Small assembly shops seal moulded cases by running a bead of glue round the open rim. By hand the bead varies, and one person is tied to each case. These shops want a dual-head, dual-platform glue dispenser on its own stand, bought from a catalogue, on which an operator loads one platform while the other station works. They have no maintenance engineer, so cleaning and repair must need only hand tools.

The cases are 76 mm square with 13 mm corner radii, and stand upright. Glue comes in 100 cc cartridges, 36 mm across, with M15 x 1.5 nozzles. Needles have Luer hubs to ISO 80369-7.

The maker is a small machine builder working in metal. It can spend at most €3,000 on any one tool, and its deburring drum takes nothing longer than 300 mm.

| Need | Target or limit |
|---|---|
| Volume | 120 a year |
| Glue area, centred on each platform | at least 130 mm wide, 180 mm deep |
| Case height | 80 to 150 mm, with 70 mm of lift over the tallest |
| Load | 10 kg a platform, 3 kg a head |
| Speed | 600 mm/s level, 200 mm/s vertical |
| Repeatability | ±0.1 mm |
| Loading height | 700 to 900 mm |
| Floor space, without tubes and cables | 1,050 x 1,050 mm |
| Height, without tubes and cables | 1,800 mm |
| Mass | 130 kg |
| Supply | 230 V, 800 W; air at 0.4 to 0.7 MPa |
| Glue pressure | 4 bar |
| Safety | either stop cuts drive power and glue at both stations; live parts finger-safe (IP2X) |
| Cost to make | €5,500 |

# The design

## What one bead asks of the axes

The needle must cover the platform, follow rims from 80 to 150 mm high and lift 70 mm clear. That takes at least 140 mm of vertical travel. I give Z 200 mm, Y 300 mm and X 220 mm.

I ramp X and Y at 3 m/s², so 600 mm/s is reached in 0.6²/(2 x 3) = 60 mm. With estimated masses and 10 N for friction:

- Y: (10 kg load + 3 kg platform) x 3 + 10 = 49 N.
- X: (5 kg carriage and Z module + 3.1 kg slide and head + 3 kg rated load) x 3 + 10 = 43 N.
- Z: 6.1 kg x 9.81 = 60 N merely to hold the head.

## Sharing one frame between two stations

| Choice | Taken | Rejected, and why |
|---|---|---|
| Frame | one fixed beam, both heads in line on it | two single machines: a second beam and two more columns, against the cost target |
| Fore-and-aft motion | each platform moves | moving gantry: about 32 kg x 3 = 96 N, and the stations could not run different paths |
| Vertical drive | ball screw | belt: its 60 N rating is used up by the head's weight |
| Motors | open-loop steppers | six servos: dearer, for loads a stepper carries |

Each head keeps to its own half of the beam, from 52 to 272 mm off centre. At the inner limits the 96 mm wide Z plates are 8 mm apart. A fixed stop between them meets a polyurethane buffer on either carriage 1 mm beyond its range.

The deck lies at 718 mm and the pallet's top at 786 mm, within the loading band. The beam is 640 mm long, between columns of 30 x 90 mm.

## Belts for level motion, a screw for the head

Each X and Y axis has a NEMA 23 motor, a 20-tooth pulley of 3 mm pitch and a 15 mm belt. One turn moves 60 mm, so 600 mm/s is 600 rpm. The motor's 0.6 N m there gives 0.6/0.00955 = 63 N, which I rate at 60 N. Belt tension is 33 N a strand. Its pull bends the shaft with 2 x 33 N x 22 mm = 1.45 N m, under the 1.5 N m allowed. It must be set by gauge, between 60/2 = 30 N, which keeps the slack strand taut, and 1.5/0.044 = 34 N.

The Z screw is 12 mm with 10 mm lead. At 200 mm/s it turns at 1,200 rpm, where 0.36 N m gives 2π x 0.36/0.01 = 226 N before losses; I rate it at 200 N. This lead can run back under the head's weight, so the motor has a spring-applied brake. A pair of angular-contact bearings locates the screw at the top, and the lower bearing floats.

Steppers without power lose their place, and every stop cuts their power. Each motion card is therefore set to home its station before every case.

All guides are 15 mm miniature rails. The head hangs about 160 mm in front of the beam's rails, and with the Z module it loads them with about 13 N m. Two rails 46 mm apart turn this into 13/0.046 = 283 N a rail, shared by two blocks. Each platform also has two rails and four blocks; each Z slide has one rail and two blocks.

## Shutting off the glue

Air pressure on the cartridge alone would leave the needle dripping between cases. Each head therefore has a valve whose rod draws glue back as it shuts. The 4.9 mm rod moves 0 to 2.5 mm, set by a nut, and leaves room for up to 18.9 x 2.5 = 47 mm³. How much of this the needle gives back, and not the cartridge, is to be tested.

The 21 mm air piston, less its 5.9 mm rod, gives 319 mm² x 0.4 MPa = 128 N at the lowest supply. The spring shuts the valve with 53 N. The seat is a plain acetal ring that can be replaced.

The cartridge leans outward by 30°, clear of the valve's air cylinder. At 0.7 MPa its 33 mm bore pushes the cap with 599 N. The cap's seal leaves the cartridge after 4 turns while 8 turns of thread still hold, so pressure escapes before the cap is free.

## Holding a case the right way round

The case stands in a nylon nest with 0.2 mm play a side. Nest and pallet lift off together. Locating pins of 6 and 8 mm let the pallet go on one way only. The nylon and the phenolic plates are cut from stock, so a new case shape needs no mould.

## Materials and processes at 120 a year

| Pieces | Material | Process and what it asks |
|---|---|---|
| Stand | mild steel S235 | sawn 40 x 40 x 2 tube, welded; vent and screw holes |
| Base sides and front, columns, beam, Z housings, X and Z covers | aluminium 6063-T6 | extruded; screw ports and ledges come from the die, rail seats are milled |
| Deck, carriages, saddles, bearing blocks, Z plates | aluminium 6061-T6 | milled from plate; inside corners suit the cutter |
| Floor, tray, drip pans, Y covers | aluminium 5052-H32 | laser-cut, bent where needed |
| Hoods, controller cases | steel DC01 | laser-cut, bent, painted |
| Valve barrels, rods, poppets, outlets | stainless steel 303 | turned |
| Feed blocks | aluminium 6061-T6 | milled, anodised |
| Nests; fixture plates and pallets | PA6; phenolic laminate | milled |

Extrusion dies should fit the tool limit, but must still be quoted; most moulds and press tools would exceed it. The stand's top and the X and Z covers, too long for the drum, get 0.3 mm edge breaks; other long sheets need deburring by hand.

Motors, guides, screws, belts, valve timers, pendants and all electrical units but the interface boards are bought.

## Wires that move, and electrics that slide out

Wires rise inside the columns and run along the beam. A drag chain takes them to each carriage; two air tubes and a sensor lead arch freely from there to the head.

The electrics sit on a drawer that slides out at the back and unplugs itself from the frame's wiring. The supply side carries the sockets. Their power contacts lie 3 mm deep in 2 mm holes. With a 1 mm gap between the faces, the 7 mm power pins part after 3 mm of travel and the 9 mm earth pin after 5 mm, so earth breaks last.

## Building and cleaning it

The stand is welded and painted first. Deck, side profiles and front profile make the base, which takes the Y drives. The gantry is built on the bench and bolted on from below; then come the floor and its feet. The base is set on the stand and screwed down before the drawer goes in. Z modules are also built on the bench and dowelled to their carriages. Heads, chains, controllers, covers and nests follow.

Loose on its feet, the robot could slide off the stand when rolled. Each foot is therefore a rubber buffer with an M8 stud above and an M8 thread below. An M8 x 12 screw goes up through a 15 mm hole in the tube under the stand's top. It clamps only the tube's upper wall and the top, 2 + 2 = 4 mm, so it can't crush the tube, and 8 mm of it holds in the foot.

For cleaning, the cartridge comes out first, then the valve comes apart from the front: outlet and poppet from below, barrel upward, then the feed block off its dowels.

## Check against the brief

| Target | Verdict |
|---|---|
| 120 a year | met: no piece needs a mould or press tool |
| Glue area | met: 148 x 200 mm centred on the table, and still 148 - 2 x 8 = 132 mm wide with the partition in |
| Cases and lift | met: 88 mm over a 150 mm case; an 80 mm rim is 42 mm above the needle's lowest point |
| 10 kg and 3 kg | met by calculation: 49 of 60 N on Y, 43 of 60 N on X, 60 N static of 200 N on Z |
| Speeds | met by calculation at the rated thrusts |
| Cartridges and needles | drawn to fit: 36.4 mm sleeve, M15 x 1.5 adapter, 6% Luer cone; the cone is to be gauged to ISO 80369-7 |
| ±0.1 mm | to be tested at the needle; the nest's play alone lets the case stray 0.2 mm, so the liners must be shown to centre it, or the nest must clamp it |
| Loading height | met: 786 mm |
| Floor space | met as drawn: 907 x 918 mm, with feet and swung castors; to be checked with the guards |
| Height | met as drawn: 1,588 mm over the screw heads; to be checked with the guards |
| Mass | to be tested with the guards: estimated at 110 kg without them |
| 230 V, 800 W | to be tested: the supplies can deliver 2 x (350 + 50) = 800 W, so with their losses full output would draw more; the motors should need less |
| Air | met by calculation: 128 N at 0.4 MPa opens the valve against 53 x 9.5/7 = 72 N of spring at full stroke and 18 N from seals and glue |
| Glue at 4 bar | missed at the lowest supply, whose 0.4 MPa is 4 bar before two regulators' losses: the buyer must allow a higher minimum, or a booster be added; otherwise to be tested for leaks and flow |
| Stops | met in the circuit: both act on one relay, which cuts drive power and shuts the valves. But a welded contact in the only contactor could leave drives live, so a second, monitored one must be put in series |
| IP2X | to be tested with the test finger |
| Hand tools only | met for cleaning, as the valve's pieces screw together; open for repairs: the stroke rod's strong threadlocker needs heat, so both rods and the piston must be supplied as one spare; the rest is to be tested |
| €5,500 | not costed, which must be done, guards included, before release; the shared frame, open-loop steppers and cut or extruded pieces serve it |

I accept these weak spots:

- The needle's lowest point is 50 mm above the pallet, so flat parts need a riser.
- The outer 56 mm of X travel lies beyond the table. It serves only for homing, parking and purging.
- A stepper that loses steps goes unnoticed until it homes.

Three more could hurt someone, and stay open:

- Guarding is missed: nothing fences the moving heads, and the user's risk assessment alone can't cover that. Fixed guards, a partition between the heads and an interlocked front door for each station, which cuts only that station's drives, must be worked out within the floor space and the 130 - 110 = 20 kg left; they add to the cost. To let the partition between the heads, X must stop 8 mm short of its present inner limits, against a wider centre stop. The left Z motor's cable, which even then comes within 2 mm of the middle, must be led clear of the partition. The left drag chain, which sinks into the beam in the model once X's travel is so cut, must be kept clear of it.
- X and Y have no brakes and coast after a stop, at worst into their buffers. Each door must stay locked until its axes stand still; the lock and its standstill signal must be worked out with the guards.
- Robot and stand, screwed together, must still be tested for tipping on the castors, and rolled gently until then.

To the buyer: the model that follows still lacks the guards, the door locks and the second contactor. I won't release the machine for sale until all three are in and the tipping test is passed. The model also still has X's present inner limits.

design.py (build123d, millimetres) builds the pieces and their assembly, and ends with product, the parts list, where each made piece names the folder of its shop programs. Its other words: bodies: what moves as one, the first standing still; joins: how the copies of a body hold; joints: a tree, each at 0 in the pose drawn; stops: copies that meet at the end of a range; loops: pins that close a linkage; couples: gears, screws, belts and cables; springs: their two ends; cables: drawn only; order: each copy with the way it comes from, and how far; show: about six seconds of the product at work; carries: the load of its use; yearly: how many are made in a year; spec: the ratings, loads, sizes and flows of such a product; drives: what moves each axis; tools: tool points with their payload. Part 1 of 5:

FILE: design.py
"""Dual-head, dual-platform glue dispenser on a welded stand: two X-Y-Z stations in one gantry frame."""
import math
from collections import defaultdict

from build123d import *


def grid(us, vs):
    return [(u, v) for u in us for v in vs]


def both(offset, middle=0):
    return (middle - offset, middle + offset)


LEFT, RIGHT = SIDES = (-1, 1)
PITCH = {3: 0.5, 4: 0.7, 5: 0.8, 6: 1, 8: 1.25, 16: 2}
TAP_DRILL = {3: 2.5, 4: 3.3, 5: 4.2, 6: 5, 8: 6.8, 16: 14}
CLEARANCE = {3: 3.4, 4: 4.5, 5: 5.5, 6: 6.6, 8: 9}
COUNTERBORE, CLINCH_HOLE = {3: 6.2, 4: 8, 5: 10}, 4.2
LEAD_IN, PRESS, PIN_D, PIN_SLIP, PIN_DEPTH, REAM_STOCK = 0.5, 0.01, 6, 6.02, 7, 0.2
PIN_FLOAT = 1  # each way along a dowel's slot
EDGE_BREAK = 0.3  # on sheets and covers that are too long to tumble

# Stand
TUBE, TUBE_WALL, TUBE_R, VENT = 40, 2, 3, 3.5
STAND, STAND_X, STAND_LOW, STAND_TOP, TOP_T = 830, -25, 88, 588, 2  # the robot is screwed on right of the top's middle; its screws clear the bearers' welds
FOOT_PLATE_T, CASTOR_PLATE = 16, (100, 70, 8)
LEG_L, STAND_RAIL_L = STAND_TOP - TOP_T - STAND_LOW - FOOT_PLATE_T, STAND - 2 * TUBE
CASTOR_AT, CASTOR_HOLES = grid(both(260), both(380)), grid(both(37), both(24))
CASTOR_H, WHEEL_D, CASTOR_TRAIL = STAND_LOW - CASTOR_PLATE[2], 63, 30

# Base
WIDTH, BASE_LOW, DECK_Z = 700, 614, 718
FRONT_Y, DECK_FRONT, REAR_Y = -345, -300, 365
FLOOR_T, DECK_T, END_CAP_T, REAR_T, SIDE_W = 4, 8, 8, 2, 30
FLOOR_Z, BASE_H, INNER = BASE_LOW + FLOOR_T, DECK_Z - BASE_LOW, WIDTH / 2 - SIDE_W
SIDE_X, FRONT_HALF, SIDE_H = INNER + SIDE_W / 2, WIDTH / 2 - END_CAP_T, DECK_Z - FLOOR_Z
SIDE_SECTION = [(15, 0), (15, 100), (-15, 100), (-15, 92), (-31, 92), (-31, 84), (-15, 84), (-15, 79), (-23, 79), (-23, 69), (-15, 69),
                (-15, 19), (-23, 19), (-23, 6), (-31, 6), (-31, 0)]
SIDE_VOID, SIDE_PORTS = [(-12, 6), (12, 6), (12, 65), (8.5, 67), (8.5, 77), (12, 79), (12, 94), (-12, 94)], [(-18, 14), (-18, 74)]
SLOPE_LOW, SLOPE_HIGH, PANEL_T = (-10, 74), (40, 104), 3
FRONT_SECTION = [(0, 0), (0, 42), (-10, 50), SLOPE_LOW, SLOPE_HIGH, (45, 104), (45, 96), (59, 96), (59, 88), (36, 88),
                 (36, 98.1), (-7, 72.3), (-7, 63), (-1, 63), (-1, 46.6), (3, 43.4), (3, 9), (31, 9), (31, 13), (40, 13), (40, 4), (3, 4), (3, 0)]
FRONT_PORTS, LEDGE_HALF, LEDGE_T = [(40.5, 93), (-5.5, 58), (35.5, 8.5)], 298, 8
END_CAP = [(-1, 0), (-1, 41.5, 8), (-11, 49.5, 2), (-11, 74.5, 2), (38.2, 104, 2), (45, 104), (45, 0)]
SLOPE = math.degrees(math.atan2(SLOPE_HIGH[1] - SLOPE_LOW[1], SLOPE_HIGH[0] - SLOPE_LOW[0]))
BUTTON_X, STOP_X, BUTTON_UP, BUTTON_D, STOP_D = (146, 192, 284), 238, 27, 16, 22
ROCKER_X, SOCKET_X, SWITCH_Z = 252, 100, 22
ROCKER_WINDOW, SOCKET_WINDOW, SOCKET_SHELL, JACK_SCREWS = (28, 22), (20.5, 11.4), (19.3, 10.7), both(12.5)  # KCD4 rocker; D-sub shell size E, IEC 60807-3
DECK_SIDE_Y, DECK_FRONT_X, DECK_EDGE = (-255, -60, 135, 330), (-270, 0, 270), 8
FLOOR_SIDE_Y, FLOOR_FRONT_X, FLOOR_FRONT_Y = (-280, -90, 80, 200, 345), (-180, 0, 180), 14
FOOT_X, FEET_Y, RUNNER_W, RUNNER_T = 329, (-250, 310), 46, 4  # the feet screw into the side profiles
FOOT_H, FOOT_THREAD = BASE_LOW - RUNNER_T - STAND_TOP, 10
FEET, RUNNER_X, DECK_REAR_X = grid(both(FOOT_X), FEET_Y), WIDTH / 2 - RUNNER_W / 2, (*both(45), *both(215))
INLET_WINDOW, INLET_SCREWS, FAN_X, FAN_SCREWS, REAR_SOCKET_X, REAR_SOCKET_Z, REAR_Z = (28, 32), both(18), 80, grid(both(25), both(25)), 255, 42, 52
REAR_VENT, REAR_VENTS = (4, 40), [(x + u, REAR_Z) for x in both(FAN_X) for u in range(-21, 22, 7)]
HANDLE_X, HANDLE_SCREWS, DUCT, DUCT_L, DUCT_Y = 175, grid(both(32), [0]), 25, 160, (-170, 10, 265)

# The tray is a drawer: it slides out on the runners with the rear panel as its face, and unplugs itself as it goes
TRAY_T, TRAY_HALF, TRAY_FRONT, TRAY_PLAY, TRAY_TAB, TRAY_FLANGE = 3, 316, -268, 1, (300, 32), (590, 20)
TRAY_Z, TRAY_SCREWS = BASE_LOW + TRAY_T, grid((*both(30), *both(150), *both(270)), [14])

# Electrics on the tray, right-hand set: (x, y) of each unit and its screws
DRIVE_SUPPLY, DRIVE_SUPPLY_SCREWS = (190, 207), grid(both(75), both(25))
LOGIC_SUPPLY, LOGIC_SUPPLY_SCREWS = (105, 80), grid([0], both(27.5))
DRIVERS, DRIVER_SCREWS = grid([262], (-170, -45, 80)), grid([0], both(56))
CARD, CARD_SIZE, CARD_SCREWS = (105, -185), (100, 150), grid(both(45), both(70))
BOARD, BOARD_SIZE, BOARD_SCREWS, BOARD_T = (105, -45), (100, 70), grid(both(45), both(30)), 1.6
BOARD_PLUGS = {"supply": (-31, 27), "enable": (-14, 27), "brake": (3, 27), "dispense": (26, 27), "card": (-26, -27),
               "x home": (2, -27), "y home": (17, -27), "z home": (32, -27), "ready": (-14, 10)}
PILLAR_H, DIN_Y, DIN_L, DIODE_Y, CONTACTOR_Y, TERMINALS_Y = 8, 170, 190, 98, 145, 225
RELAY, RELAY_Z, RELAY_RAIL_L = (99, 22.5, 114.5), 19, 25  # it lies on its side, on an upright rail on the tray's front tab
# The drawer has the mains inlet, so it carries the drawer connectors' finger-safe sockets; the plugs on the floor are dead once it is drawn
COUPLER_X, COUPLER_Z, COUPLER, COUPLER_SCREWS = 210, 632, (84, 22, 28), grid(both(47), [11])
SHROUD, SHROUD_L, SHROUD_WALL, GUIDE_PIN_D, GUIDE_PIN_L, COUPLER_PLAY = (62, 20), 9, 1, 4, 15, 0.2
POWER_PIN_D, POWER_PINS, SIGNAL_PIN_D, SIGNAL_PINS = 1.6, grid(range(-27, 28, 6), both(6)), 0.6, grid([3 * k - 25.5 for k in range(18)], both(1))
EARTH_LEAD, CONTACT_RECESS = 2, 3  # the earth pin is so much longer than the others; the socket's contacts begin so far behind its face
TRAY_EARTH, FLOOR_EARTH, DECK_EARTH, FRONT_EARTH, REAR_EARTH = (30, 325), (60, -288), (80, -280), (40, DECK_FRONT + DECK_EDGE), (-34, REAR_Z)

# MGN15C guides, NEMA 23 motors and the HTD 3M belt drive that X and Y share
RAIL_W, RAIL_H, RAIL_PITCH, RAIL_END, GUIDE_H = 15, 10, 40, 15, 16
BLOCK_ALONG, BLOCK_ACROSS, BLOCK_THREAD = 10, 12.5, 4
X_RAIL_L, Y_RAIL_L, Z_RAIL_L, RAIL_SEAT, SEAT_STOCK = 310, 430, 350, RAIL_W + 0.1, 1  # the extrusions carry stock where rail seats are milled
MOTOR, MOTOR_L, MOTOR_FLANGE, MOTOR_PILOT, MOTOR_HOLES = 57, 56, 5, 38.1, grid(both(23.57), both(23.57))
SHAFT_D, SHAFT_L, BRAKE_L, PILOT_BORE = 8, 32, 36, 38.2
TEETH, BELT_PITCH, BELT_W, BELT_IN, BELT_OUT, FLANGE_D = 20, 3, 15, 9.17, 10.5, 24
BELT_Z, WALL_Z, SET_SCREW_Z = 22, 8, 8  # from the motor's face: the belt's middle, the wall that carries idler and sensor
# The belts are set to 33 N a strand, which stays taut at the rated 60 N: 1.45 N m on a shaft that takes 1.5
IDLER_W, FLANGE_T, IDLER_BORE = 19, 1.5, 7
ARM_W, ARM_T, CLAMP_HALF, CLAMP_SCREWS, ARM_SCREW = 30, 10, 13, grid(both(5), both(10)), 6
SENSOR_SCREW, SENSOR_OUT, SENSOR_AHEAD, SENSOR_PLUG, MOTOR_OUTLET, MOTOR_PLUG = 9.5, 20, 14, 14, -46, 8
FLAG_T, FLAG_FOOT, FLAG_HOLES, FLAG_SPAN = 1, 5.5, (22, 30), (8, 34)
BUFFER_FACE, BUFFER_H, LONG_BUFFER_H, OVERRUN = (25, 8), 12, 20, 1

# Y axes and platforms
TABLE_X, TABLE_Y, Y_FRONT, Y_TRAVEL = 138, -177, -200, 300
Y_RAIL_X, Y_BLOCK_Y, SEAT_DEPTH, Y_MIDDLE = 37, 24, 2, Y_FRONT + Y_TRAVEL / 2
Y_MOTOR, Y_IDLER, Y_DROP, HANGER_T, MOUNT_SCREW, BRACKET_SCREWS = 300, -255, 41, 10, 12, (-9, 13)
PAN, PAN_T, PAN_Y, PAN_FLANGE, PAN_LIP, PAN_SCREWS = (70, 536, 56), 1, -4, 56, 9, grid(both(50), (-240, 0, 240))
Y_SENSOR, Y_ARM_REACH = Y_FRONT - ARM_W / 2 - SENSOR_AHEAD, 20
SADDLE, SADDLE_FLOOR, SADDLE_LEG = (130, 100, 22), 6.8, 8
SADDLE_Z = DECK_Z - SEAT_DEPTH + GUIDE_H
Y_ARM_H = SADDLE_Z - (DECK_Z - Y_DROP + BELT_OUT)
Y_BLOCKS = grid(both(Y_RAIL_X), both(Y_BLOCK_Y))
Y_BLOCK_SCREWS = [p for x, y in Y_BLOCKS for p in grid(both(BLOCK_ACROSS, x), both(BLOCK_ALONG, y))]
Y_COVER, Y_COVER_T, COVER_BLOCK = (110, 658, 29), 3, (102, 22, 22.5)
Y_COVER_Y, Y_COVER_SCREWS, COVER_BLOCK_SCREWS = DECK_FRONT + Y_COVER[1] / 2, grid(both(41), [9]), grid(both(25), [17])
TABLE, TABLE_SCREWS, TABLE_Z = (180, 200, 8), grid(both(61), both(35)), SADDLE_Z + SADDLE[2]
TABLE_GRID = grid(range(-50, 51, 25), range(-75, 76, 25))
FIXTURE, FIXTURE_Y, FIXTURE_SCREWS = (126, 170, 12), -12.5, grid(both(50), both(62.5))
FIXTURE_PINS, PALLET_SLIP, PIN_LAND, PIN_NOSE, PIN_COLLAR = {6: (-37.5, -12.5), 8: (37.5, -12.5)}, 0.1, 2, 8, 2  # unequal, so the pallet goes on one way only
NEST, NEST_Y, NEST_LOW_H, NEST_TOP_H, NEST_FLOOR = (116, 120), -18, 38, 31, 12
NEST_POCKET, NEST_POCKET_R, NEST_NOTCH, NEST_SCREWS = 86, 22, (34, 20), grid(both(48), both(50))
WORKPIECE, WORKPIECE_R, WORKPIECE_WALL = (76, 76, 150), 13, 2
NEST_PLAY, NEST_LEAD_IN, LINER_T, LINER_H, FRONT_LINER_DROP = 0.2, 2, 4, 10, 4  # each liner presses 0.66 into a corner of the case

# Gantry and X axes
COLUMN_FRONT, COLUMN_D, BEAM_Z, BEAM_HALF, CAP_T = 90, 90, 1186, 43, 3
COLUMN_Y, COLUMN_L = COLUMN_FRONT + COLUMN_D / 2, BEAM_Z + BEAM_HALF - DECK_Z
COLUMN_SECTION = [(s * x, s * y) for s in SIDES for x, y in
                  [(13.5, -45), (15, -43.5), (15, -24), (13.5, -23), (13.5, -21), (15, -20), (15, 20), (13.5, 21), (13.5, 23), (15, 24), (15, 43.5), (13.5, 45)]]
COLUMN_VOIDS = [[(s * x, s * y) for s in SIDES for x, y in [(4, -15.5), (6.5, -20), (11, -20), (11, 20), (6.5, 20), (4, 15.5)]],
                *[[(x, s * y) for x, y in [(-11, 24), (-6.5, 24), (-4, 28.5), (4, 28.5), (6.5, 24), (11, 24), (11, 42), (-11, 42)]] for s in SIDES]]
COLUMN_PORTS, WIRE_Y, WIRE_Z, MOTOR_WIRE_Y, MOTOR_WIRE_Z, WINDOW_Z = grid([0], both(22)), 142, 1212, 170, 1098, 668
WIRE_WAYS = [(20, COLUMN_Y), (11, MOTOR_WIRE_Y)]
BEAM_SECTION = [(0, -43), (90, -43), (90, 43), (84, 43), (84, 46), (36, 46), (36, 43), (0, 43), (0, 40), (27, 40), (27, 14), (34, 14), (34, 31), (42, 31),
                (42, 40), (76, 40), (76, 31), (86, 31), (86, -31), (76, -31), (76, -40), (42, -40), (42, -31), (34, -31), (34, -14), (27, -14), (27, -40), (0, -40)]
BEAM_PORTS, BEAM_LIP, BEAM_LAND, X_RAIL_Z, X_BLOCK_X = grid((36.5, 81.5), both(36)), 28, 46, 23, 21.5
X_MOTOR, X_IDLER, X_LOOP_Z, MOTOR_PLATE_T, MOTOR_PLATE_SLOTS = 294, -36, 17, 4, [(-62, 8), (-62, -38), (10, -38)]
IDLER_PLATE, IDLER_PLATE_SCREWS, WHEEL_HOLE, PULLEY_WINDOW = (56, 32), grid(both(20), [0]), FLANGE_D + 1, (33, 26)
HOOD_HALF, HOOD_D, HOOD_T, HOOD_SCREWS = 39, 61, 1, grid(both(46.5), [0])
HEAD_X, X_HOME, X_TRAVEL, X_ARM_X = {LEFT: -236, RIGHT: 252}, 272, 220, -25  # each head has its own half of the beam
STOP_NOSE, STOP_FOOT, STOP_FOOT_T, BUFFER_SUNK, BUFFER_NOTCH = (8, BUFFER_FACE[0]), (12, 60), 3.5, 8, 39
X_RAIL_X, STOP_SCREWS = (STOP_FOOT[0] + X_RAIL_L) / 2, grid([0], both(X_RAIL_Z))
X_SENSOR, X_ARM_Z = X_HOME + X_ARM_X + ARM_W / 2 + SENSOR_AHEAD, X_LOOP_Z - BELT_OUT - ARM_T / 2
CARRIAGE_W, CARRIAGE_D, CARRIAGE_FLOOR, CARRIAGE_EAR, CARRIAGE_SUNK = 86, 34, 8.8, 10, 7.2
CARRIAGE_Y, X_MOTOR_Y = COLUMN_FRONT + BEAM_LIP - GUIDE_H, COLUMN_FRONT + COLUMN_D + MOTOR_PLATE_T
X_BLOCK_COLUMNS = [x for middle in both(X_BLOCK_X) for x in both(BLOCK_ALONG, middle)]
X_INNER_SCREWS, X_OUTER_SCREWS = (grid(X_BLOCK_COLUMNS, both(z)) for z in both(BLOCK_ACROSS, X_RAIL_Z))
MODULE_SCREWS, MODULE_PINS = grid(both(28), both(51)), [(14, 51), (-14, -51)]
X_COVER_W, Z_COVER_W, COVER_T, COVER_BEVEL, X_COVER_SCREWS = 62, 66, 3, (6, 1.5), grid(both(SIDE_X + 5), both(14))
LINK_PITCH, LINK_H, LINK_W, LINK_BEND, CHAIN_Y, CHAIN_START = 24, 20, 40, 40, 150, 56
LINKS_AT_REST, LINKS_LOW, LINKS_ROUND, LINKS_HIGH, CHAIN_END, CHAIN_SCREW = 5, 11, 7, 2, 28, 8
CHAIN_Z = BEAM_Z + BEAM_LAND + LINK_H / 2
LINK_ANGLES = [0] * LINKS_LOW + [180 * k / LINKS_ROUND for k in range(1, LINKS_ROUND)] + [180] * LINKS_HIGH
LINK_PINS = [(CHAIN_START + sum(LINK_PITCH * math.cos(math.radians(a)) for a in LINK_ANGLES[:k]),
              CHAIN_Z + sum(LINK_PITCH * math.sin(math.radians(a)) for a in LINK_ANGLES[:k])) for k in range(len(LINK_ANGLES) + 1)]
TOW_X, TOW_Z = round(LINK_PINS[-1][0]) - CHAIN_END - HEAD_X[RIGHT], LINK_PINS[-1][1] - LINK_H / 2
TOW_T, TOW_SCREWS = 4, grid([-8], (-20, -36))

# Z modules: heights from the module's lower end
MODULE_Z, MODULE_W, MODULE_L, MODULE_BACK, MODULE_WALL = 1036, 84, 550, 68, 62
BOTTOM_CAP_T, TOP_CAP_T = 10, 6
HOUSING_HALF = [(42, 68), (42, 3), (39, 3), (39, 39.5), (34, 39.5), (34, 48.5), (39, 48.5), (39, 57), (35, MODULE_WALL - SEAT_STOCK)]
HOUSING_SECTION = HOUSING_HALF + [(-x, y) for x, y in reversed(HOUSING_HALF)]
HOUSING_PORTS = grid(both(38), [44]) + grid(both(37.5), [63.5])
Z_COVER_SCREW_X, Z_WIRE, Z_SIDE_SCREWS = 14, (31.5, 24), grid([20], (474, 526))
SCREW_Y, SCREW_D, SCREW_LEAD, SCREW_BEARING = 32, 12, 10, (8, 22, 7)
Z_RAIL_AT, BEARING_AT, BEARING_BLOCK_T, RETAINER_T, COUPLING_AT, SEAT_AT, SEAT_T = 188, 370, 18, 3, 402, 438, 10
BULKHEAD_HALF, BULKHEAD_SCREW, BULKHEAD_PIN, RETAINER_SCREWS, Z_SENSOR_X, Z_BUFFER = 33, 6, 15, grid(both(12), both(12)), -21, (28, 30)
Z_PAD, Z_LEAD_AT, BEARING_PROUD = (340, MODULE_L + 2), 332, 0.5  # the thrust pair stands proud of its block, so the retainer lands on the outer rings
BEARING_TOP = BEARING_AT + BEARING_BLOCK_T + BEARING_PROUD
FLAG_RELIEF, FLAG_RELIEF_DEPTH = (7, 34), 5
NUT_D, NUT_FLANGE, NUT_SCREWS = 24, 10, grid(both(16 * math.cos(math.radians(30))), both(8))

# Z slides and heads: heights from the top of the Z plate, x outward on the right-hand head
Z_HOME, Z_TRAVEL = 1465, 200
HEAD_Z = {LEFT: Z_HOME - Z_TRAVEL, RIGHT: Z_HOME}
Z_PLATE, Z_PLATE_Y, EAR_X, EAR_ROWS = (96, 180, 8), -8, 41, [-12.5 - 31 * k for k in range(6)]
Z_BLOCK_HALF, Z_BLOCK_TOP, Z_BLOCK_L, Z_BLOCK_FRONT, Z_BLOCK_FLOOR, Z_GUIDES = 33.5, -80, 118, 16, 6.8, (-54, -96.5)
Z_BLOCK_BACK, Z_SENSOR_AT = MODULE_WALL - GUIDE_H, Z_HOME + Z_BLOCK_TOP + SENSOR_AHEAD - MODULE_Z
Z_BLOCK_SCREWS = [p for z in Z_GUIDES for p in grid(both(BLOCK_ACROSS), both(BLOCK_ALONG, z))]
WING_T, WING_D, EAR_T, WING_SCREW_Y, WING_ROWS = 5, 44, 10, 27, (-105, -137, -169)
HEAD_PLATE_T, HEAD_PLATE_HALF, HEAD_PLATE_TOP, HEAD_PLATE_LOW = 10, 32, -72, -300
VALVE_X, VALVE_Y, VALVE_Z, LEAN = 12, -52, -286, 30  # where the holder's axis meets the valve's
HEAD_BACK = Z_PLATE_Y - Z_PLATE[2]
STAND_OFF = HEAD_BACK - HEAD_PLATE_T - VALVE_Y
HEAD_ROWS, HEAD_COLUMNS = [-99 - 18 * k for k in range(5)], both(22, VALVE_X)
HEAD_SCREWS, HEAD_PINS = grid(HEAD_COLUMNS, HEAD_ROWS[2::2]), [(HEAD_COLUMNS[1], HEAD_ROWS[3]), (HEAD_COLUMNS[0], HEAD_ROWS[0])]

# Suck-back valve and cartridge holder: lengths along each axis from where the two meet
FEED_LOW, FEED_TOP, FEED_INNER, FEED_FRONT, FEED_MOUTH, FEED_SCREWS = -15, 32, -16, -12, 55, [(18, 3), (32, 27)]
FEED_PINS, FINE = [(-8, -6), (22, 40)], 1
PORT_D, PORT_THREAD, PORT_CORE, PORT_BORE = 14, 7.5, 9, 12.4  # M14 x 1 glue ports
SPIGOT_L, SPIGOT_THREAD, NOSE_D, SEAL_ROOM = 12, (1.5, 5.8), 10, 2  # sealed at the nose, so the threads stay dry
SEAL_LEAD, NOSE_LEAD = 20, 0.6  # the O-ring's lead-ins on nose and port, ISO 3601-2: their angle, and the length of the nose's
SEAL_TAPER = 2 * math.tan(math.radians(SEAL_LEAD))
PORT_LEAD = (PORT_D - FINE - PORT_BORE) / SEAL_TAPER
CHAMBER_D, FEED_D, BLEED_D, BLEED_Z, STROKE, FULL_STROKE = 5.2, 4.5, 2, 8, 1.5, 2.5  # the stroke nut sets 0 to 2.5, which sucks back 0 to 47 mm3
STEM_D, CYLINDER_D, CYLINDER_FLATS, CYLINDER_LOW, CYLINDER_TOP, CLAMP_Z, CLAMP_W, CLAMP_T = 16, 28, 24, 79, 109, 71, 26, 14
BORE_D, BORE_FLOOR, SPRING_SEAT, SPRING_POCKET, GUIDE_D, GUIDE_TOP, CAP_THREAD, CAP_SPIGOT = 21, 89.5, 70, 11, 5, 44, 24, 10
ROD_D, PISTON_Z, PISTON_H, PISTON_HOLE, SEAT_Z, SEAT_RING_T = 4.9, BORE_FLOOR + FULL_STROKE, 6.5, 3.2, -4, 2
VALVE_CAP_SHOULDER, VALVE_CAP_TOP, CAP_ROOM, CAP_GUIDE, CAP_PORT_Z, FLATS_L = 136, 156, (10, 126), 6, 119, 8
ROD_NECK, ROD_LOW, ROD_TOP, ROD_FLATS = 9, SEAT_Z - 6, PISTON_Z + 12, (4, (82, 86))
STROKE_ROD_D, STROKE_ROD_SEAL, STROKE_ROD_THREAD, STROKE_ROD_TOP, STROKE_NUT_H = 5.9, 148, 154, 171, 9.2
POPPET_D, POPPET_H, END_THREAD, DRIVER_SLOT = 7, 11, 6.5, (1, 1.5)
OUTLET_Z, OUTLET_D, OUTLET_FLATS, OUTLET_LOW, POPPET_ROOM = SEAT_Z - SPIGOT_L, 18, 16, -22, (8.2, -20)
SPRING_D, SPRING_WIRE, SPRING_COILS, SPRING_FREE = 10, 1.4, 7, 29  # shuts with 53 N against 18 N of seal friction and glue pressure
CLAMP_BACK_SCREWS = grid(both(7), [0])
NUT_THREAD, HUB_TOP, NEEDLE_TIP = 10, OUTLET_LOW - 9, -143
ADAPTER_D, ADAPTER_FLATS, ADAPTER_TOP, NOZZLE_D, NOZZLE_PITCH, NOZZLE_LOW, NOZZLE_THREAD = 22, 20, 70, 15, 1.5, 57.5, 60.5
CARTRIDGE_D, CARTRIDGE_BORE, CARTRIDGE_TOP = 36, 33, 218
SLEEVE_D, SLEEVE_BORE, SLEEVE_LOW, SLEEVE_TOP, SLEEVE_THREAD, NECK_D, NECK_TOP = 42, 36.4, 146, 242, 39, 30, 294
# The cap's ring leaves the cartridge after 4 turns, and the air goes out by the sleeve's vent while 8 turns still hold
CAP_SEAL, HOLDER_THREAD, SLEEVE_VENT = CARTRIDGE_TOP - 4, (SLEEVE_TOP - 2, SLEEVE_TOP - 14), CARTRIDGE_TOP + 3
COLLARS, COLLAR_T, COLLAR_D, SLIT, JAW, COLLAR_BOLT, COLLAR_SCREW = (163, 229), 10, 50, 1.5, -16, 27, 17.5
ARM_EDGES, ARM_END, TRAP, LEVEL_AT = (12, 32), 238, (-23, 25), {LEFT: 138, RIGHT: 88}
HOLDER_ARM_W = 40  # the head plate's arm reaches in behind the cartridge, whose air thrust it carries

# Dispense controllers, pendants and air set
CASE, CASE_T, CASE_Y, CASE_Z, CASE_BRACKET_T = (96, 160, 166), 1.5, 70, 908, 6
CASE_X = WIDTH / 2 + CASE_BRACKET_T + CASE[0] / 2
TIMER, TIMER_WINDOW, GAUGE, VACUUM, REGULATOR, CASE_SWITCH = (0, 130), (68, 33), (-15, 84), (29, 79), (-15, 30), (28, 28)
CASE_FEET, CASE_COVER_SCREWS, CASE_GROMMETS = grid(both(34), (16, 144)), grid([-38], (45, 115)), [(0, 45), (0, 130)]
CASE_SCREWS, CASE_BRACKET_SCREWS = grid((10, 140), (30, 145)), grid((55, 75), (40, 130))
FEED_SOLENOID, VALVE_SOLENOID, MANIFOLD, SOLENOID_SCREWS = (-14, 100), (15, 100), (37, 100), grid([0], both(12))
AIR_UNIT_SCREWS = [p for at in (FEED_SOLENOID, VALVE_SOLENOID, MANIFOLD) for p in grid([at[0]], [at[1] + y for _, y in SOLENOID_SCREWS])]
PENDANT_X, PENDANT_Y, PENDANT_L = 274, -296, 200
AIR_SET_Y, AIR_SET_Z, AIR_SET_OUT, AIR_SET_SCREWS = 58, 702, 21, grid(both(24), [-12])

WAY = {"+X": (1, 0, 0), "-X": (-1, 0, 0), "+Y": (0, 1, 0), "-Y": (0, -1, 0), "+Z": (0, 0, 1), "-Z": (0, 0, -1)}
CENTRE, CUT = [(0, 0)], Mode.SUBTRACT


# ---- Features. A pattern or an outline gives the two coordinates that its axis leaves, in the order x, y, z.
def point(axis, level, uv):
    k = "XYZ".index(axis[-1])
    return Vector(*uv[:k], level, *uv[k:2])


def on(face, level, pattern=CENTRE):
    """Places on a face, with their z pointing out of it."""
    return [Plane(point(face, level, uv), z_dir=WAY[face]).location for uv in pattern]


def shifted(pattern, u=0, v=0):
    return [(a + u, b + v, *r) for a, b, *r in pattern]


def handed(pattern, side):
    return [(side * a, *rest) for a, *rest in pattern]


def rectangle(us, vs, r=0):
    return [(us[0], vs[0], r), (us[1], vs[0], r), (us[1], vs[1], r), (us[0], vs[1], r)]


def centred(size, r=0, at=(0, 0)):
    return rectangle(both(size[0] / 2, at[0]), both(size[1] / 2, at[1]), r)


def hexagon(flats):
    return [(flats / math.sqrt(3) * math.cos(k * math.pi / 3), flats / math.sqrt(3) * math.sin(k * math.pi / 3)) for k in range(6)]


def leaning(along, across):
    """x and z of a place beside the holder's axis."""
    a = math.radians(LEAN)
    return along * math.sin(a) + across * math.cos(a), along * math.cos(a) - across * math.sin(a)


def folded(path, t):
    """Section of a sheet that lies left of a square-cornered path, bent at an inner radius of t."""
    ways = [(Vector(b) - Vector(a)).normalized() for a, b in zip(path, path[1:])]
    near, far = [], []
    for p, a, b in zip(path, ways[:1] + ways, ways + ways[-1:]):
        turn = round(a.cross(b).Z)
        mitre = a + b if turn else a
        near.append((*p, (0, 2 * t, t)[turn]))
        far.append((p[0] - mitre.Y * t, p[1] + mitre.X * t, (0, t, 2 * t)[turn]))
    return near + far[::-1]


def prism(axis, span, corners, mode=Mode.ADD):
    """Sketches the corners (u, v, and a fillet radius if any) and extrudes them along the axis."""
    sketch = Face(Wire.make_polygon([point(axis, min(span), c) for c in corners]))
    for c in corners:
        if len(c) > 2 and c[2]:
            sketch = sketch.fillet_2d(c[2], [sketch.vertices().sort_by_distance(point(axis, min(span), c))[0]])
    extrude(sketch, abs(span[1] - span[0]), dir=WAY["+" + axis], mode=mode)


def block(xs, ys, zs, mode=Mode.ADD):
    prism("Z", zs, rectangle(xs, ys), mode)


def boss(axis, span, d, pattern=CENTRE, mode=Mode.ADD):
    with Locations(*on("+" + axis, sum(span) / 2, pattern)):
        Cylinder(d / 2, abs(span[1] - span[0]), mode=mode)


def slots(axis, span, width, length, pattern, along):
    planes = [Plane(point(axis, min(span), uv), WAY["+" + along], WAY["+" + axis]) for uv in pattern]
    with BuildSketch(*planes, mode=Mode.PRIVATE) as sketch:
        SlotOverall(length, width)
    extrude(sketch.sketch, abs(span[1] - span[0]), dir=WAY["+" + axis], mode=CUT)


def turned(profile):
    """Revolves (diameter, z) corners about z."""
    revolve(Face(Wire.make_polygon([(d / 2, 0, z) for d, z, *_ in profile])), Axis.Z)


def holes(d, depth, places):
    with Locations(*places):
        Cylinder(d / 2, depth, align=(Align.CENTER, Align.CENTER, Align.MAX), mode=CUT)


def sinks(d, mouth, places):
    with Locations(*places):
        Cone(d / 2, mouth / 2, (mouth - d) / 2, align=(Align.CENTER, Align.CENTER, Align.MAX), mode=CUT)


def seats(d, depth, places):
    holes(d, depth, places)
    sinks(d, d + 2 * LEAD_IN, places)


def tapped(m, depth, places, blind=False):
    holes(m, depth, places)
    if blind:
        holes(TAP_DRILL[m], depth + 2 * PITCH[m], places)


def cleared(m, depth, places, counterbore=0, countersunk=False):
    holes(CLEARANCE[m], depth, places)
    if counterbore:
        holes(COUNTERBORE[m], counterbore, places)
    if countersunk:
        sinks(CLEARANCE[m], 2.24 * m, places)


def dowelled(places):
    """Blind reamed holes in which a dowel slides."""
    seats(PIN_SLIP, PIN_DEPTH, places)
    holes(PIN_D - REAM_STOCK, PIN_DEPTH + 1, places)


def slot_ends(face, level, pins):
    """The end centres of the second dowel's slot, which points at the first dowel."""
    first, second = (point(face, level, uv) for uv in pins)
    return [second + (first - second).normalized() * reach for reach in both(PIN_FLOAT)]


def dowel_slot(depth, face, level, pins):
    """The second dowel only clocks the piece, so the distance between the two may scatter."""
    a, b = slot_ends(face, level, pins)
    mouth = Plane((a + b) / 2, b - a, WAY[face])
    for width, deep, taper in ((PIN_SLIP, depth, 0), (PIN_SLIP + 2 * LEAD_IN, 2 * LEAD_IN, 45)):
        with BuildSketch(mouth, mode=Mode.PRIVATE) as sketch:
            SlotCenterToCenter(2 * PIN_FLOAT, width)
        extrude(sketch.sketch, -deep, taper=taper, mode=CUT)


def flats(across, span):
    for s in SIDES:
        block((s * across / 2, s * across), both(across), span, CUT)


def driver_slot(z, way):
    block(both(POPPET_D), both(DRIVER_SLOT[0] / 2), (z, z + way * DRIVER_SLOT[1]), CUT)


def spigot_profile(shoulder, way):
    """The spigot for a glue port, from its nose to its shoulder; the O-ring lies round the nose."""
    shank, land, (relief, crest) = PORT_BORE - 0.1, SPIGOT_L - SEAL_ROOM, SPIGOT_THREAD
    steps = [(NOSE_D - NOSE_LEAD * SEAL_TAPER, SPIGOT_L), (NOSE_D, SPIGOT_L - NOSE_LEAD), (NOSE_D, land), (shank, land), (shank, crest + 0.85),
             (PORT_D, crest), (PORT_D, relief), (shank, relief), (shank, 0)]
    return [(size, shoulder + way * z) for size, z in steps]


def on_slope(xs):
    return [Pos(x, *SLOPE_LOW) * Rot(SLOPE, 0, 0) * Pos(0, BUTTON_UP, 0) for x in xs]


def rail_holes(length, middle=0):
    return [middle + RAIL_END - length / 2 + RAIL_PITCH * k for k in range((length - 2 * RAIL_END) // RAIL_PITCH + 1)]


def din_screws(length):
    return grid([0], both(length / 2 - 6))


def cover_section(width):
    x, (run, rise) = width / 2, COVER_BEVEL
    half = [(x - run, 0), (x - EDGE_BREAK, rise), (x, rise + EDGE_BREAK), (x, COVER_T - EDGE_BREAK), (x - EDGE_BREAK, COVER_T)]
    return handed(half[::-1], LEFT) + half


# ---- Stand
def stand_tube(length, feet=()):
    with BuildPart() as tube:
        prism("Z", both(length / 2), centred((TUBE, TUBE), TUBE_R))
        prism("Z", both(length / 2), centred((TUBE - 2 * TUBE_WALL,) * 2, TUBE_R - TUBE_WALL), CUT)
        holes(VENT, TUBE_WALL, on("+Y", TUBE / 2))  # weld vent
        if feet:
            cleared(8, TUBE_WALL, on("-Y", -TUBE / 2, feet))
            holes(15, TUBE_WALL, on("+Y", TUBE / 2, feet))  # the robot's screws go up through these
    return tube.part


def make_stand_leg():
    return stand_tube(LEG_L)


def make_stand_rail():
    return stand_tube(STAND_RAIL_L)


def make_stand_bearer():
    return stand_tube(STAND_RAIL_L, grid([0], both(FOOT_X, -STAND_X)))


def make_stand_top(dressed=True):
    with BuildPart() as top:
        prism("Z", (0, TOP_T), centred((STAND, STAND), TUBE_R))
        if dressed:
            chamfer(top.faces().filter_by(Plane.XY).edges(), EDGE_BREAK)
        cleared(8, TOP_T, on("+Z", TOP_T, shifted(FEET, -STAND_X)))
    return top.part


def make_foot_plate():
    with BuildPart() as plate:
        prism("Z", (0, FOOT_PLATE_T), centred((TUBE, TUBE), TUBE_R))
        tapped(16, FOOT_PLATE_T, on("-Z", 0))
    return plate.part


def make_castor_plate():
    with BuildPart() as plate:
        prism("Z", (0, CASTOR_PLATE[2]), centred(CASTOR_PLATE, 4))
        tapped(6, CASTOR_PLATE[2], on("-Z", 0, CASTOR_HOLES))
    return plate.part


# ---- Base
DECK_SCREWS = grid(both(INNER - DECK_EDGE), DECK_SIDE_Y) + grid(DECK_FRONT_X, [DECK_FRONT + DECK_EDGE])
RUNNER_SCREWS, FLOOR_SCREWS = grid(both(SIDE_X), FLOOR_SIDE_Y), grid(FLOOR_FRONT_X, [FRONT_Y + FLOOR_FRONT_Y])
REAR_SCREWS = [(s * (SIDE_X + x), FLOOR_T + z) for s in SIDES for x, z in SIDE_PORTS]
REAR_TOP_SCREWS, HANDLE_HOLES = grid(DECK_REAR_X, [BASE_H - DECK_T / 2]), [p for x in both(HANDLE_X) for p in shifted(HANDLE_SCREWS, x, REAR_Z)]
MOUNT_X, BRACKET_X = BELT_Z - HANGER_T / 2, BELT_Z - WALL_Z + HANGER_T / 2


def make_deck():
    with BuildPart() as deck:
        block(both(INNER), (DECK_FRONT, REAR_Y), (-DECK_T, 0))
        cleared(5, DECK_T, on("+Z", 0, DECK_SCREWS), countersunk=True)
        tapped(3, 7, on("+Y", REAR_Y, shifted(REAR_TOP_SCREWS, 0, -BASE_H)), blind=True)
        tapped(4, DECK_T, on("+Z", 0, [DECK_EARTH]))
        for x in both(TABLE_X):  # rail seats, the belt arm's slot and the drive's fixings
            slots("Z", (-SEAT_DEPTH, 0), RAIL_SEAT, Y_RAIL_L + RAIL_W + 1, grid(both(Y_RAIL_X, x), [Y_MIDDLE]), "Y")
            tapped(3, DECK_T, on("+Z", 0, grid(both(Y_RAIL_X, x), rail_holes(Y_RAIL_L, Y_MIDDLE))))
            prism("Z", (-DECK_T, 0), rectangle((x - Y_ARM_REACH - 1, x + CLAMP_HALF + 1), both((Y_TRAVEL + ARM_W) / 2 + BUFFER_H + OVERRUN, Y_MIDDLE), 6), CUT)
            slots("Z", (-DECK_T, 0), CLEARANCE[4], 11, grid([x + MOUNT_X], both(MOUNT_SCREW, Y_MOTOR)), "Y")
            cleared(4, DECK_T, on("+Z", 0, [(x + BRACKET_X, Y_IDLER + y) for y in BRACKET_SCREWS]), countersunk=True)
            tapped(3, DECK_T, on("+Z", 0, shifted(PAN_SCREWS, x, PAN_Y)))
            cleared(4, DECK_T, on("+Z", 0, [(x + u, Y_COVER_Y + s * (Y_COVER[1] / 2 - Y_COVER_T - v)) for s in SIDES for u, v in COVER_BLOCK_SCREWS]))
    return deck.part


def side_profile(side):
    span, inward, outward = (DECK_FRONT, REAR_Y), "-X" if side > 0 else "+X", "+X" if side > 0 else "-X"
    with BuildPart() as profile:
        prism("Y", span, handed(SIDE_SECTION, side))
        prism("Y", span, handed(SIDE_VOID, side), CUT)
        boss("Y", span, TAP_DRILL[4], handed(SIDE_PORTS, side), CUT)
        tapped(4, 12, on("+Y", REAR_Y, handed(SIDE_PORTS, side)))
        tapped(5, LEDGE_T, on("+Z", SIDE_H - DECK_T, grid([-side * (SIDE_W / 2 + DECK_EDGE)], DECK_SIDE_Y)))
        tapped(4, 6, on("-Z", 0, grid([0], FLOOR_SIDE_Y)))
        tapped(8, 6, on("-Z", 0, grid([side * (FOOT_X - SIDE_X)], FEET_Y)))
        cleared(8, 6, on("+Z", SIDE_H, shifted(COLUMN_PORTS, 0, COLUMN_Y)))
        holes(15, 6, on("-Z", 0, shifted(COLUMN_PORTS, 0, COLUMN_Y)))  # the column's bolts go up through these
        for d, y in WIRE_WAYS:
            holes(d, 6, on("+Z", SIDE_H, [(0, y)]))
            holes(20, 3, on(inward, -side * SIDE_W / 2, [(y, WINDOW_Z - FLOOR_Z)]))
        if side == RIGHT:
            tapped(4, 6.5, on(outward, SIDE_W / 2, shifted(AIR_SET_SCREWS, AIR_SET_Y, AIR_SET_Z - FLOOR_Z)))
    return profile.part


def make_left_side_profile():
    return side_profile(LEFT)


def make_right_side_profile():
    return side_profile(RIGHT)


FRONT_WINDOWS = [centred(size, 2, (x, SWITCH_Z)) for size, at in ((ROCKER_WINDOW, ROCKER_X), (SOCKET_WINDOW, SOCKET_X)) for x in both(at)]
LEDGE_NOTCHES = [handed([(LEDGE_HALF, 45, 4), (FRONT_HALF + 8, 45, 4), (FRONT_HALF + 8, 67, 4), (LEDGE_HALF, 67, 4)], s) for s in SIDES]
LEDGE_Z = (BASE_H - DECK_T - LEDGE_T, BASE_H - DECK_T)


def make_front_profile():
    with BuildPart() as profile:
        prism("X", both(FRONT_HALF), FRONT_SECTION)
        boss("X", both(FRONT_HALF), TAP_DRILL[4], FRONT_PORTS, CUT)
        tapped(4, 12, on("+X", FRONT_HALF, FRONT_PORTS) + on("-X", -FRONT_HALF, FRONT_PORTS))
        for notch in LEDGE_NOTCHES:
            prism("Z", LEDGE_Z, notch, CUT)
        tapped(5, LEDGE_T, on("+Z", LEDGE_Z[1], grid(DECK_FRONT_X, [DECK_FRONT + DECK_EDGE - FRONT_Y])))
        tapped(4, LEDGE_T, on("+Z", LEDGE_Z[1], shifted([FRONT_EARTH], 0, -FRONT_Y)))
        tapped(4, 5, on("-Z", FLOOR_T, grid(FLOOR_FRONT_X, [FLOOR_FRONT_Y])))
        for window in FRONT_WINDOWS:
            prism("Y", (0, PANEL_T), window, CUT)
        tapped(3, PANEL_T, on("-Y", 0, [(x + u, SWITCH_Z) for x in both(SOCKET_X) for u in JACK_SCREWS]))
        holes(BUTTON_D + 0.2, PANEL_T + 0.1, on_slope([s * x for s in SIDES for x in BUTTON_X]))
        holes(STOP_D + 0.3, PANEL_T + 0.1, on_slope(both(STOP_X)))  # IEC 60947-5-1 panel hole
    return profile.part


def make_end_cap():
    with BuildPart() as cap:
        prism("X", both(END_CAP_T / 2), END_CAP)
        cleared(4, END_CAP_T, on("+X", END_CAP_T / 2, FRONT_PORTS))
    return cap.part


def on_tray(at, pattern):
    """A unit's screws in the left and the right set."""
    return [p for s in SIDES for p in shifted(pattern, s * at[0], at[1])]


def make_floor():
    half = [(FRONT_HALF, FRONT_Y + PANEL_T), (FRONT_HALF, DECK_FRONT), (WIDTH / 2, DECK_FRONT), (WIDTH / 2, REAR_Y),
            (TRAY_HALF + TRAY_PLAY, REAR_Y, 3), (TRAY_HALF + TRAY_PLAY, TRAY_FRONT - TRAY_PLAY, 3)]
    half = shifted(half[:2], -0.3, 0.3) + shifted(half[2:3], 0, 0.3) + half[3:]
    with BuildPart() as floor:  # its two arms guide the tray
        prism("Z", (0, FLOOR_T), half + handed(half[::-1], LEFT))
        cleared(4, FLOOR_T, on("-Z", 0, FLOOR_SCREWS + RUNNER_SCREWS))
        cleared(8, FLOOR_T, on("-Z", 0, FEET))
        tapped(4, FLOOR_T, on("-Z", 0, [FLOOR_EARTH]))
        tapped(3, FLOOR_T, on("-Z", 0, on_tray((COUPLER_X, TRAY_FRONT - TRAY_PLAY), [(x, -y) for x, y in COUPLER_SCREWS])))
    return floor.part


def make_runner():
    with BuildPart() as runner:  # turned over for the left side
        prism("Z", both(RUNNER_T / 2), rectangle(both(RUNNER_W / 2), (DECK_FRONT, REAR_Y), 3))
        cleared(4, RUNNER_T, on("+Z", RUNNER_T / 2, grid([SIDE_X - RUNNER_X], FLOOR_SIDE_Y)))
        cleared(8, RUNNER_T, on("+Z", RUNNER_T / 2, grid([FOOT_X - RUNNER_X], FEET_Y)))
    return runner.part


def make_electrics_tray():
    bend, relief = 2 * TRAY_T, TRAY_T + 1
    with BuildPart() as tray:
        prism("Z", (0, TRAY_T), rectangle(both(TRAY_HALF), (TRAY_FRONT, REAR_Y - TRAY_PLAY), 5))
        for (w, h), y, inward in ((TRAY_TAB, TRAY_FRONT, 1), (TRAY_FLANGE, REAR_Y, -1)):
            root = y + inward * (bend + relief)
            block(both(w / 2 + relief), (y, root), (0, TRAY_T), CUT)
            prism("X", both(w / 2), folded([(y, h), (y, 0), (root, 0)][::inward], TRAY_T))
        cleared(4, TRAY_T, on("-Z", 0, on_tray(DRIVE_SUPPLY, DRIVE_SUPPLY_SCREWS)))
        cleared(3, TRAY_T, on("-Z", 0, on_tray(LOGIC_SUPPLY, LOGIC_SUPPLY_SCREWS)))
        tapped(4, TRAY_T, on("-Z", 0, [p for at in DRIVERS for p in on_tray(at, DRIVER_SCREWS)] + shifted(din_screws(DIN_L), 0, DIN_Y) + [TRAY_EARTH]))
        tapped(3, TRAY_T, on("-Z", 0, on_tray(CARD, CARD_SCREWS) + on_tray(BOARD, BOARD_SCREWS) + on_tray((COUPLER_X, TRAY_FRONT), COUPLER_SCREWS)))
        tapped(4, TRAY_T, on("+Y", REAR_Y, TRAY_SCREWS) + on("-Y", TRAY_FRONT, shifted(din_screws(RELAY_RAIL_L), 0, RELAY_Z)))
        slots("Z", (0, TRAY_T), 5, 60, grid(range(-36, 37, 12), (-100, -30)), "Y")  # air inlet
    return tray.part


def make_drip_pan():
    x, y, z = PAN[0] / 2, PAN[1] / 2, -PAN[2]
    with BuildPart() as pan:  # catches what falls through the deck's slot and guards the belt; its corners are closed with sealant
        prism("Y", both(y - 3), folded([(PAN_FLANGE, 0), (x - PAN_T, 0), (x - PAN_T, z + PAN_T), (PAN_T - x, z + PAN_T), (PAN_T - x, 0), (-PAN_FLANGE, 0)], PAN_T))
        prism("X", both(x - 3), folded([(-y, z + PAN_LIP), (-y, z), (y, z), (y, z + PAN_LIP)], PAN_T))
        holes(3.8, PAN_T, on("+Z", 0, PAN_SCREWS))
    return pan.part


def make_rear_panel():
    with BuildPart() as panel:
        prism("Y", (0, REAR_T), rectangle(both(WIDTH / 2), (0, BASE_H), 2))
        cleared(4, REAR_T, on("-Y", 0, REAR_SCREWS + TRAY_SCREWS + HANDLE_HOLES + shifted(FAN_SCREWS, FAN_X, REAR_Z) + [REAR_EARTH]))
        prism("Y", (0, REAR_T), centred(INLET_WINDOW, 1, (0, REAR_Z)), CUT)  # IEC 60320 C14 inlet with fuse drawer
        cleared(3, REAR_T, on("-Y", 0, grid(INLET_SCREWS, [REAR_Z]) + REAR_TOP_SCREWS))
        holes(16.3, REAR_T, on("-Y", 0, grid(both(REAR_SOCKET_X), [REAR_SOCKET_Z])))  # GX16 sockets
        slots("Y", (0, REAR_T), *REAR_VENT, REAR_VENTS, "Z")
    return panel.part


# ---- Belt drive parts
AXLE_SHOULDER = BELT_Z - IDLER_W / 2 - WALL_Z
AXLE_L = AXLE_SHOULDER + IDLER_W + 0.1


def idler_axle(foot):
    """foot: how far it reaches behind the wall."""
    d = IDLER_BORE - 0.01  # g6: the inner rings slide on
    with BuildPart() as axle:
        turned([(0, -foot), (9, -foot), (9, AXLE_SHOULDER), (d, AXLE_SHOULDER), (d, AXLE_L - 0.4), (d - 0.8, AXLE_L), (0, AXLE_L)])
        holes(TAP_DRILL[4], foot + AXLE_L, on("-Z", -foot))
        tapped(4, 10, on("-Z", -foot) + on("+Z", AXLE_L))
    return axle.part


def make_y_idler_axle():
    return idler_axle(0)


def make_x_idler_axle():
    return idler_axle(WALL_Z - MOTOR_PLATE_T)

def make_home_flag():
    with BuildPart() as flag:
        prism("Z", FLAG_SPAN, folded([(0, -9.5), (0, FLAG_T / 2), (-18, FLAG_T / 2)], FLAG_T))
        cleared(3, FLAG_T, on("+X", 0, grid([-FLAG_FOOT], FLAG_HOLES)))
    return flag.part


def make_y_motor_mount():
    top = Y_DROP - DECK_T
    with BuildPart() as mount:
        prism("X", (-HANGER_T, 0), rectangle(both(30), (-29, top), 2))
        seats(PILOT_BORE, HANGER_T, on("+X", 0))  # NEMA 23 face
        tapped(4, HANGER_T, on("+X", 0, MOTOR_HOLES))
        tapped(4, 9, on("+Z", top, grid([-HANGER_T / 2], both(MOUNT_SCREW))), blind=True)
    return mount.part


def make_y_idler_bracket():
    top = Y_DROP - DECK_T
    with BuildPart() as bracket:
        prism("X", (-HANGER_T, 0), rectangle((-15, 32), (-10, top), 2))
        cleared(4, HANGER_T, on("+X", 0))
        tapped(3, HANGER_T, on("+X", 0, grid([Y_SENSOR - Y_IDLER], both(SENSOR_SCREW, SENSOR_OUT))))
        tapped(4, 9, on("+Z", top, grid([-HANGER_T / 2], BRACKET_SCREWS)), blind=True)
    return bracket.part


def make_y_belt_arm():
    with BuildPart() as arm:
        block((-Y_ARM_REACH, CLAMP_HALF), both(ARM_W / 2), (0, Y_ARM_H))
        tapped(4, 8, on("+Z", Y_ARM_H, grid([0], both(ARM_SCREW))), blind=True)
        tapped(3, 7, on("-Z", 0, [(v, u) for u, v in CLAMP_SCREWS]), blind=True)
        tapped(3, 5, on("-Y", -ARM_W / 2, [(BELT_Z - WALL_Z - h, SENSOR_OUT + FLAG_FOOT - BELT_OUT) for h in FLAG_HOLES]), blind=True)
    return arm.part


# ---- Platforms
def make_saddle():
    with BuildPart() as saddle:
        prism("Z", (0, SADDLE[2]), centred(SADDLE))
        block(both(SADDLE[0] / 2 - SADDLE_LEG), both(SADDLE[1] / 2), (SADDLE_FLOOR, SADDLE[2]), CUT)
        cleared(3, SADDLE_FLOOR, on("-Z", 0, Y_BLOCK_SCREWS))
        cleared(4, SADDLE_FLOOR, on("-Z", 0, grid([0], both(ARM_SCREW))))
        tapped(4, 10, on("+Z", SADDLE[2], TABLE_SCREWS), blind=True)
    return saddle.part


def make_cover_block():
    with BuildPart() as post:
        block(both(COVER_BLOCK[0] / 2), (0, COVER_BLOCK[1]), (0, COVER_BLOCK[2]))
        tapped(4, 10, on("-Z", 0, COVER_BLOCK_SCREWS), blind=True)
        tapped(3, 8, on("-Y", 0, Y_COVER_SCREWS), blind=True)
    return post.part


def make_y_cover():
    x, y, z = Y_COVER[0] / 2, Y_COVER[1] / 2, Y_COVER[2]
    with BuildPart() as cover:
        prism("X", both(x), folded([(y, 0.5), (y, z), (-y, z), (-y, 0.5)], Y_COVER_T))
        holes(3.8, Y_COVER_T, on("-Y", -y, Y_COVER_SCREWS) + on("+Y", y, Y_COVER_SCREWS))
    return cover.part


def make_table():
    with BuildPart() as table:
        prism("Z", (0, TABLE[2]), centred(TABLE, 2))
        cleared(4, TABLE[2], on("+Z", TABLE[2], TABLE_SCREWS), counterbore=4.5)
        tapped(5, TABLE[2], on("+Z", TABLE[2], TABLE_GRID))
        for pin, at in FIXTURE_PINS.items():
            seats(pin, TABLE[2], on("+Z", TABLE[2], shifted([at], 0, FIXTURE_Y)))
    return table.part


def make_fixture_plate():
    w, d, t = FIXTURE
    with BuildPart() as plate:
        prism("Z", (0, t), centred(FIXTURE, 2))
        for s in SIDES:  # finger room under the pallet
            block((s * (w / 2 - 19), s * w / 2), both(d / 2), (t - 3, t), CUT)
        cleared(5, t, on("+Z", t - 3, FIXTURE_SCREWS), countersunk=True)
        for pin, at in FIXTURE_PINS.items():
            holes(pin + PALLET_SLIP, t, on("-Z", 0, [at]))
            holes(pin + 4, PIN_COLLAR + 0.1, on("-Z", 0, [at]))  # keeps the pin's collar down
    return plate.part


def make_pallet():
    _, d, t = FIXTURE
    with BuildPart() as pallet:
        prism("Z", (0, t), centred(FIXTURE, 2))
        prism("Z", (t - 4, t), rectangle(both(45), (-d / 2 - 10, -d / 2 + 6), 5.5), CUT)
        cleared(5, t, on("-Z", 0, shifted(NEST_SCREWS, 0, NEST_Y)), counterbore=6)
        for pin, at in FIXTURE_PINS.items():
            seats(pin + PALLET_SLIP, t, on("-Z", 0, [at]))
    return pallet.part


def make_nest_base():
    with BuildPart() as nest:
        prism("Z", (0, NEST_LOW_H), centred(NEST, 6))
        prism("Z", (NEST_FLOOR, NEST_LOW_H), centred([v + 2 * NEST_PLAY for v in WORKPIECE], WORKPIECE_R), CUT)  # locates the case
        chamfer(nest.faces().sort_by(Axis.Z)[-1].inner_wires()[0].edges(), NEST_LEAD_IN)
        cleared(5, NEST_LOW_H, on("-Z", 0, NEST_SCREWS))
    return nest.part


def make_nest_top():
    with BuildPart() as nest:
        prism("Z", (0, NEST_TOP_H), centred(NEST, 6))
        prism("Z", (0, NEST_TOP_H), centred((NEST_POCKET, NEST_POCKET), NEST_POCKET_R), CUT)
        block(both(NEST_NOTCH[0] / 2), (0, NEST[1] / 2), (NEST_TOP_H - NEST_NOTCH[1], NEST_TOP_H), CUT)
        tapped(5, 13, on("-Z", 0, NEST_SCREWS), blind=True)
    return nest.part


# ---- Gantry
def column(side):
    inward, outward = ("-X", "+X")[::side]
    beam_bolts = shifted(BEAM_PORTS, -COLUMN_D / 2, BEAM_Z - DECK_Z)
    with BuildPart() as post:
        prism("Z", (0, COLUMN_L), COLUMN_SECTION)
        for void in COLUMN_VOIDS:
            prism("Z", (0, COLUMN_L), void, CUT)
        boss("Z", (0, COLUMN_L), TAP_DRILL[8], COLUMN_PORTS, CUT)
        tapped(8, 22, on("-Z", 0, COLUMN_PORTS) + on("+Z", COLUMN_L, COLUMN_PORTS))
        cleared(6, 4, on(inward, -side * SIDE_W / 2, beam_bolts))
        holes(10.6, 4, on(outward, side * SIDE_W / 2, beam_bolts))  # the beam's bolts go in through these
        holes(17, 4, on(inward, -side * SIDE_W / 2, [(WIRE_Y - COLUMN_Y, WIRE_Z - DECK_Z - 2)]))
        holes(11, 3, on("+Y", COLUMN_D / 2, [(0, MOTOR_WIRE_Z - DECK_Z)]))
        tapped(3, 3, on("-Y", -COLUMN_D / 2, [(x - side * SIDE_X, z + BEAM_Z - DECK_Z) for x, z in X_COVER_SCREWS if x * side > 0]))
        tapped(4, 4, on(outward, side * SIDE_W / 2, shifted(CASE_BRACKET_SCREWS, CASE_Y - COLUMN_Y, CASE_Z - DECK_Z)))
    return post.part


def make_left_column():
    return column(LEFT)


def make_right_column():
    return column(RIGHT)


def make_column_cap():
    with BuildPart() as cap:
        prism("Z", (0, CAP_T), centred((SIDE_W, COLUMN_D), 2))
        cleared(8, CAP_T, on("-Z", 0, COLUMN_PORTS))
    return cap.part


def twinned(pattern):
    """The left X drive is the right one turned half a turn about the beam's middle."""
    return [(s * x, s * z) for s in SIDES for x, z in pattern]


X_RAIL_SCREWS = [x for middle in both(X_RAIL_X) for x in rail_holes(X_RAIL_L, middle)]
X_SEAT_HALF, PULLEY_WINDOWS = X_RAIL_Z + RAIL_W / 2, [centred(PULLEY_WINDOW, 12, at) for at in twinned([(X_MOTOR, X_LOOP_Z)])]


def make_beam():
    with BuildPart() as beam:
        prism("X", both(INNER), BEAM_SECTION)
        block(both(INNER), (BEAM_LIP - SEAT_STOCK, BEAM_LIP), both(X_SEAT_HALF), CUT)  # both rail seats, each with a shoulder to set the rail against
        boss("X", both(INNER), TAP_DRILL[6], BEAM_PORTS, CUT)
        tapped(6, 18, on("+X", INNER, BEAM_PORTS) + on("-X", -INNER, BEAM_PORTS))
        tapped(3, 6, on("-Y", BEAM_LIP, grid(X_RAIL_SCREWS, both(X_RAIL_Z))))
        tapped(4, 6, on("-Y", BEAM_LIP, STOP_SCREWS))
        for window in PULLEY_WINDOWS:
            prism("Y", (COLUMN_D - 4, COLUMN_D), window, CUT)
        holes(WHEEL_HOLE, 4, on("+Y", COLUMN_D, twinned([(X_IDLER, X_LOOP_Z)])))
        tapped(4, 4, on("+Y", COLUMN_D, twinned(shifted(MOTOR_PLATE_SLOTS, X_MOTOR, X_LOOP_Z) + shifted(IDLER_PLATE_SCREWS, X_IDLER, X_LOOP_Z))))
        tapped(3, 4, on("+Y", COLUMN_D, twinned(grid([X_SENSOR], both(SENSOR_SCREW, X_LOOP_Z - SENSOR_OUT)))))
        holes(20, 6, on("+Z", BEAM_LAND, [(0, WIRE_Y + 1 - COLUMN_FRONT)]))
        tapped(4, 6, on("+Z", BEAM_LAND, grid(both(CHAIN_START - CHAIN_END), both(CHAIN_SCREW, CHAIN_Y - COLUMN_FRONT))))
    return beam.part


def make_centre_stop():
    with BuildPart() as stop:  # stands between the rails' ends, and takes the inner buffer of either carriage
        prism("Y", (-STOP_FOOT_T, 0), centred((STOP_FOOT[0] - 0.1, STOP_FOOT[1]), 1))  # the guide blocks' ends pass over it as a buffer gives
        prism("Y", (-RAIL_H, -STOP_FOOT_T), centred((STOP_NOSE[0], STOP_FOOT[1]), 1))
        prism("Y", (2 - BEAM_LIP, -RAIL_H), centred(STOP_NOSE, 1))
        cleared(4, RAIL_H, on("+Y", 0, STOP_SCREWS))
    return stop.part


def make_x_cover():
    with BuildPart() as cover:
        prism("X", both(WIDTH / 2), [(y, z) for z, y in cover_section(X_COVER_W)])
        cleared(3, COVER_T, on("-Y", 0, X_COVER_SCREWS))
    return cover.part
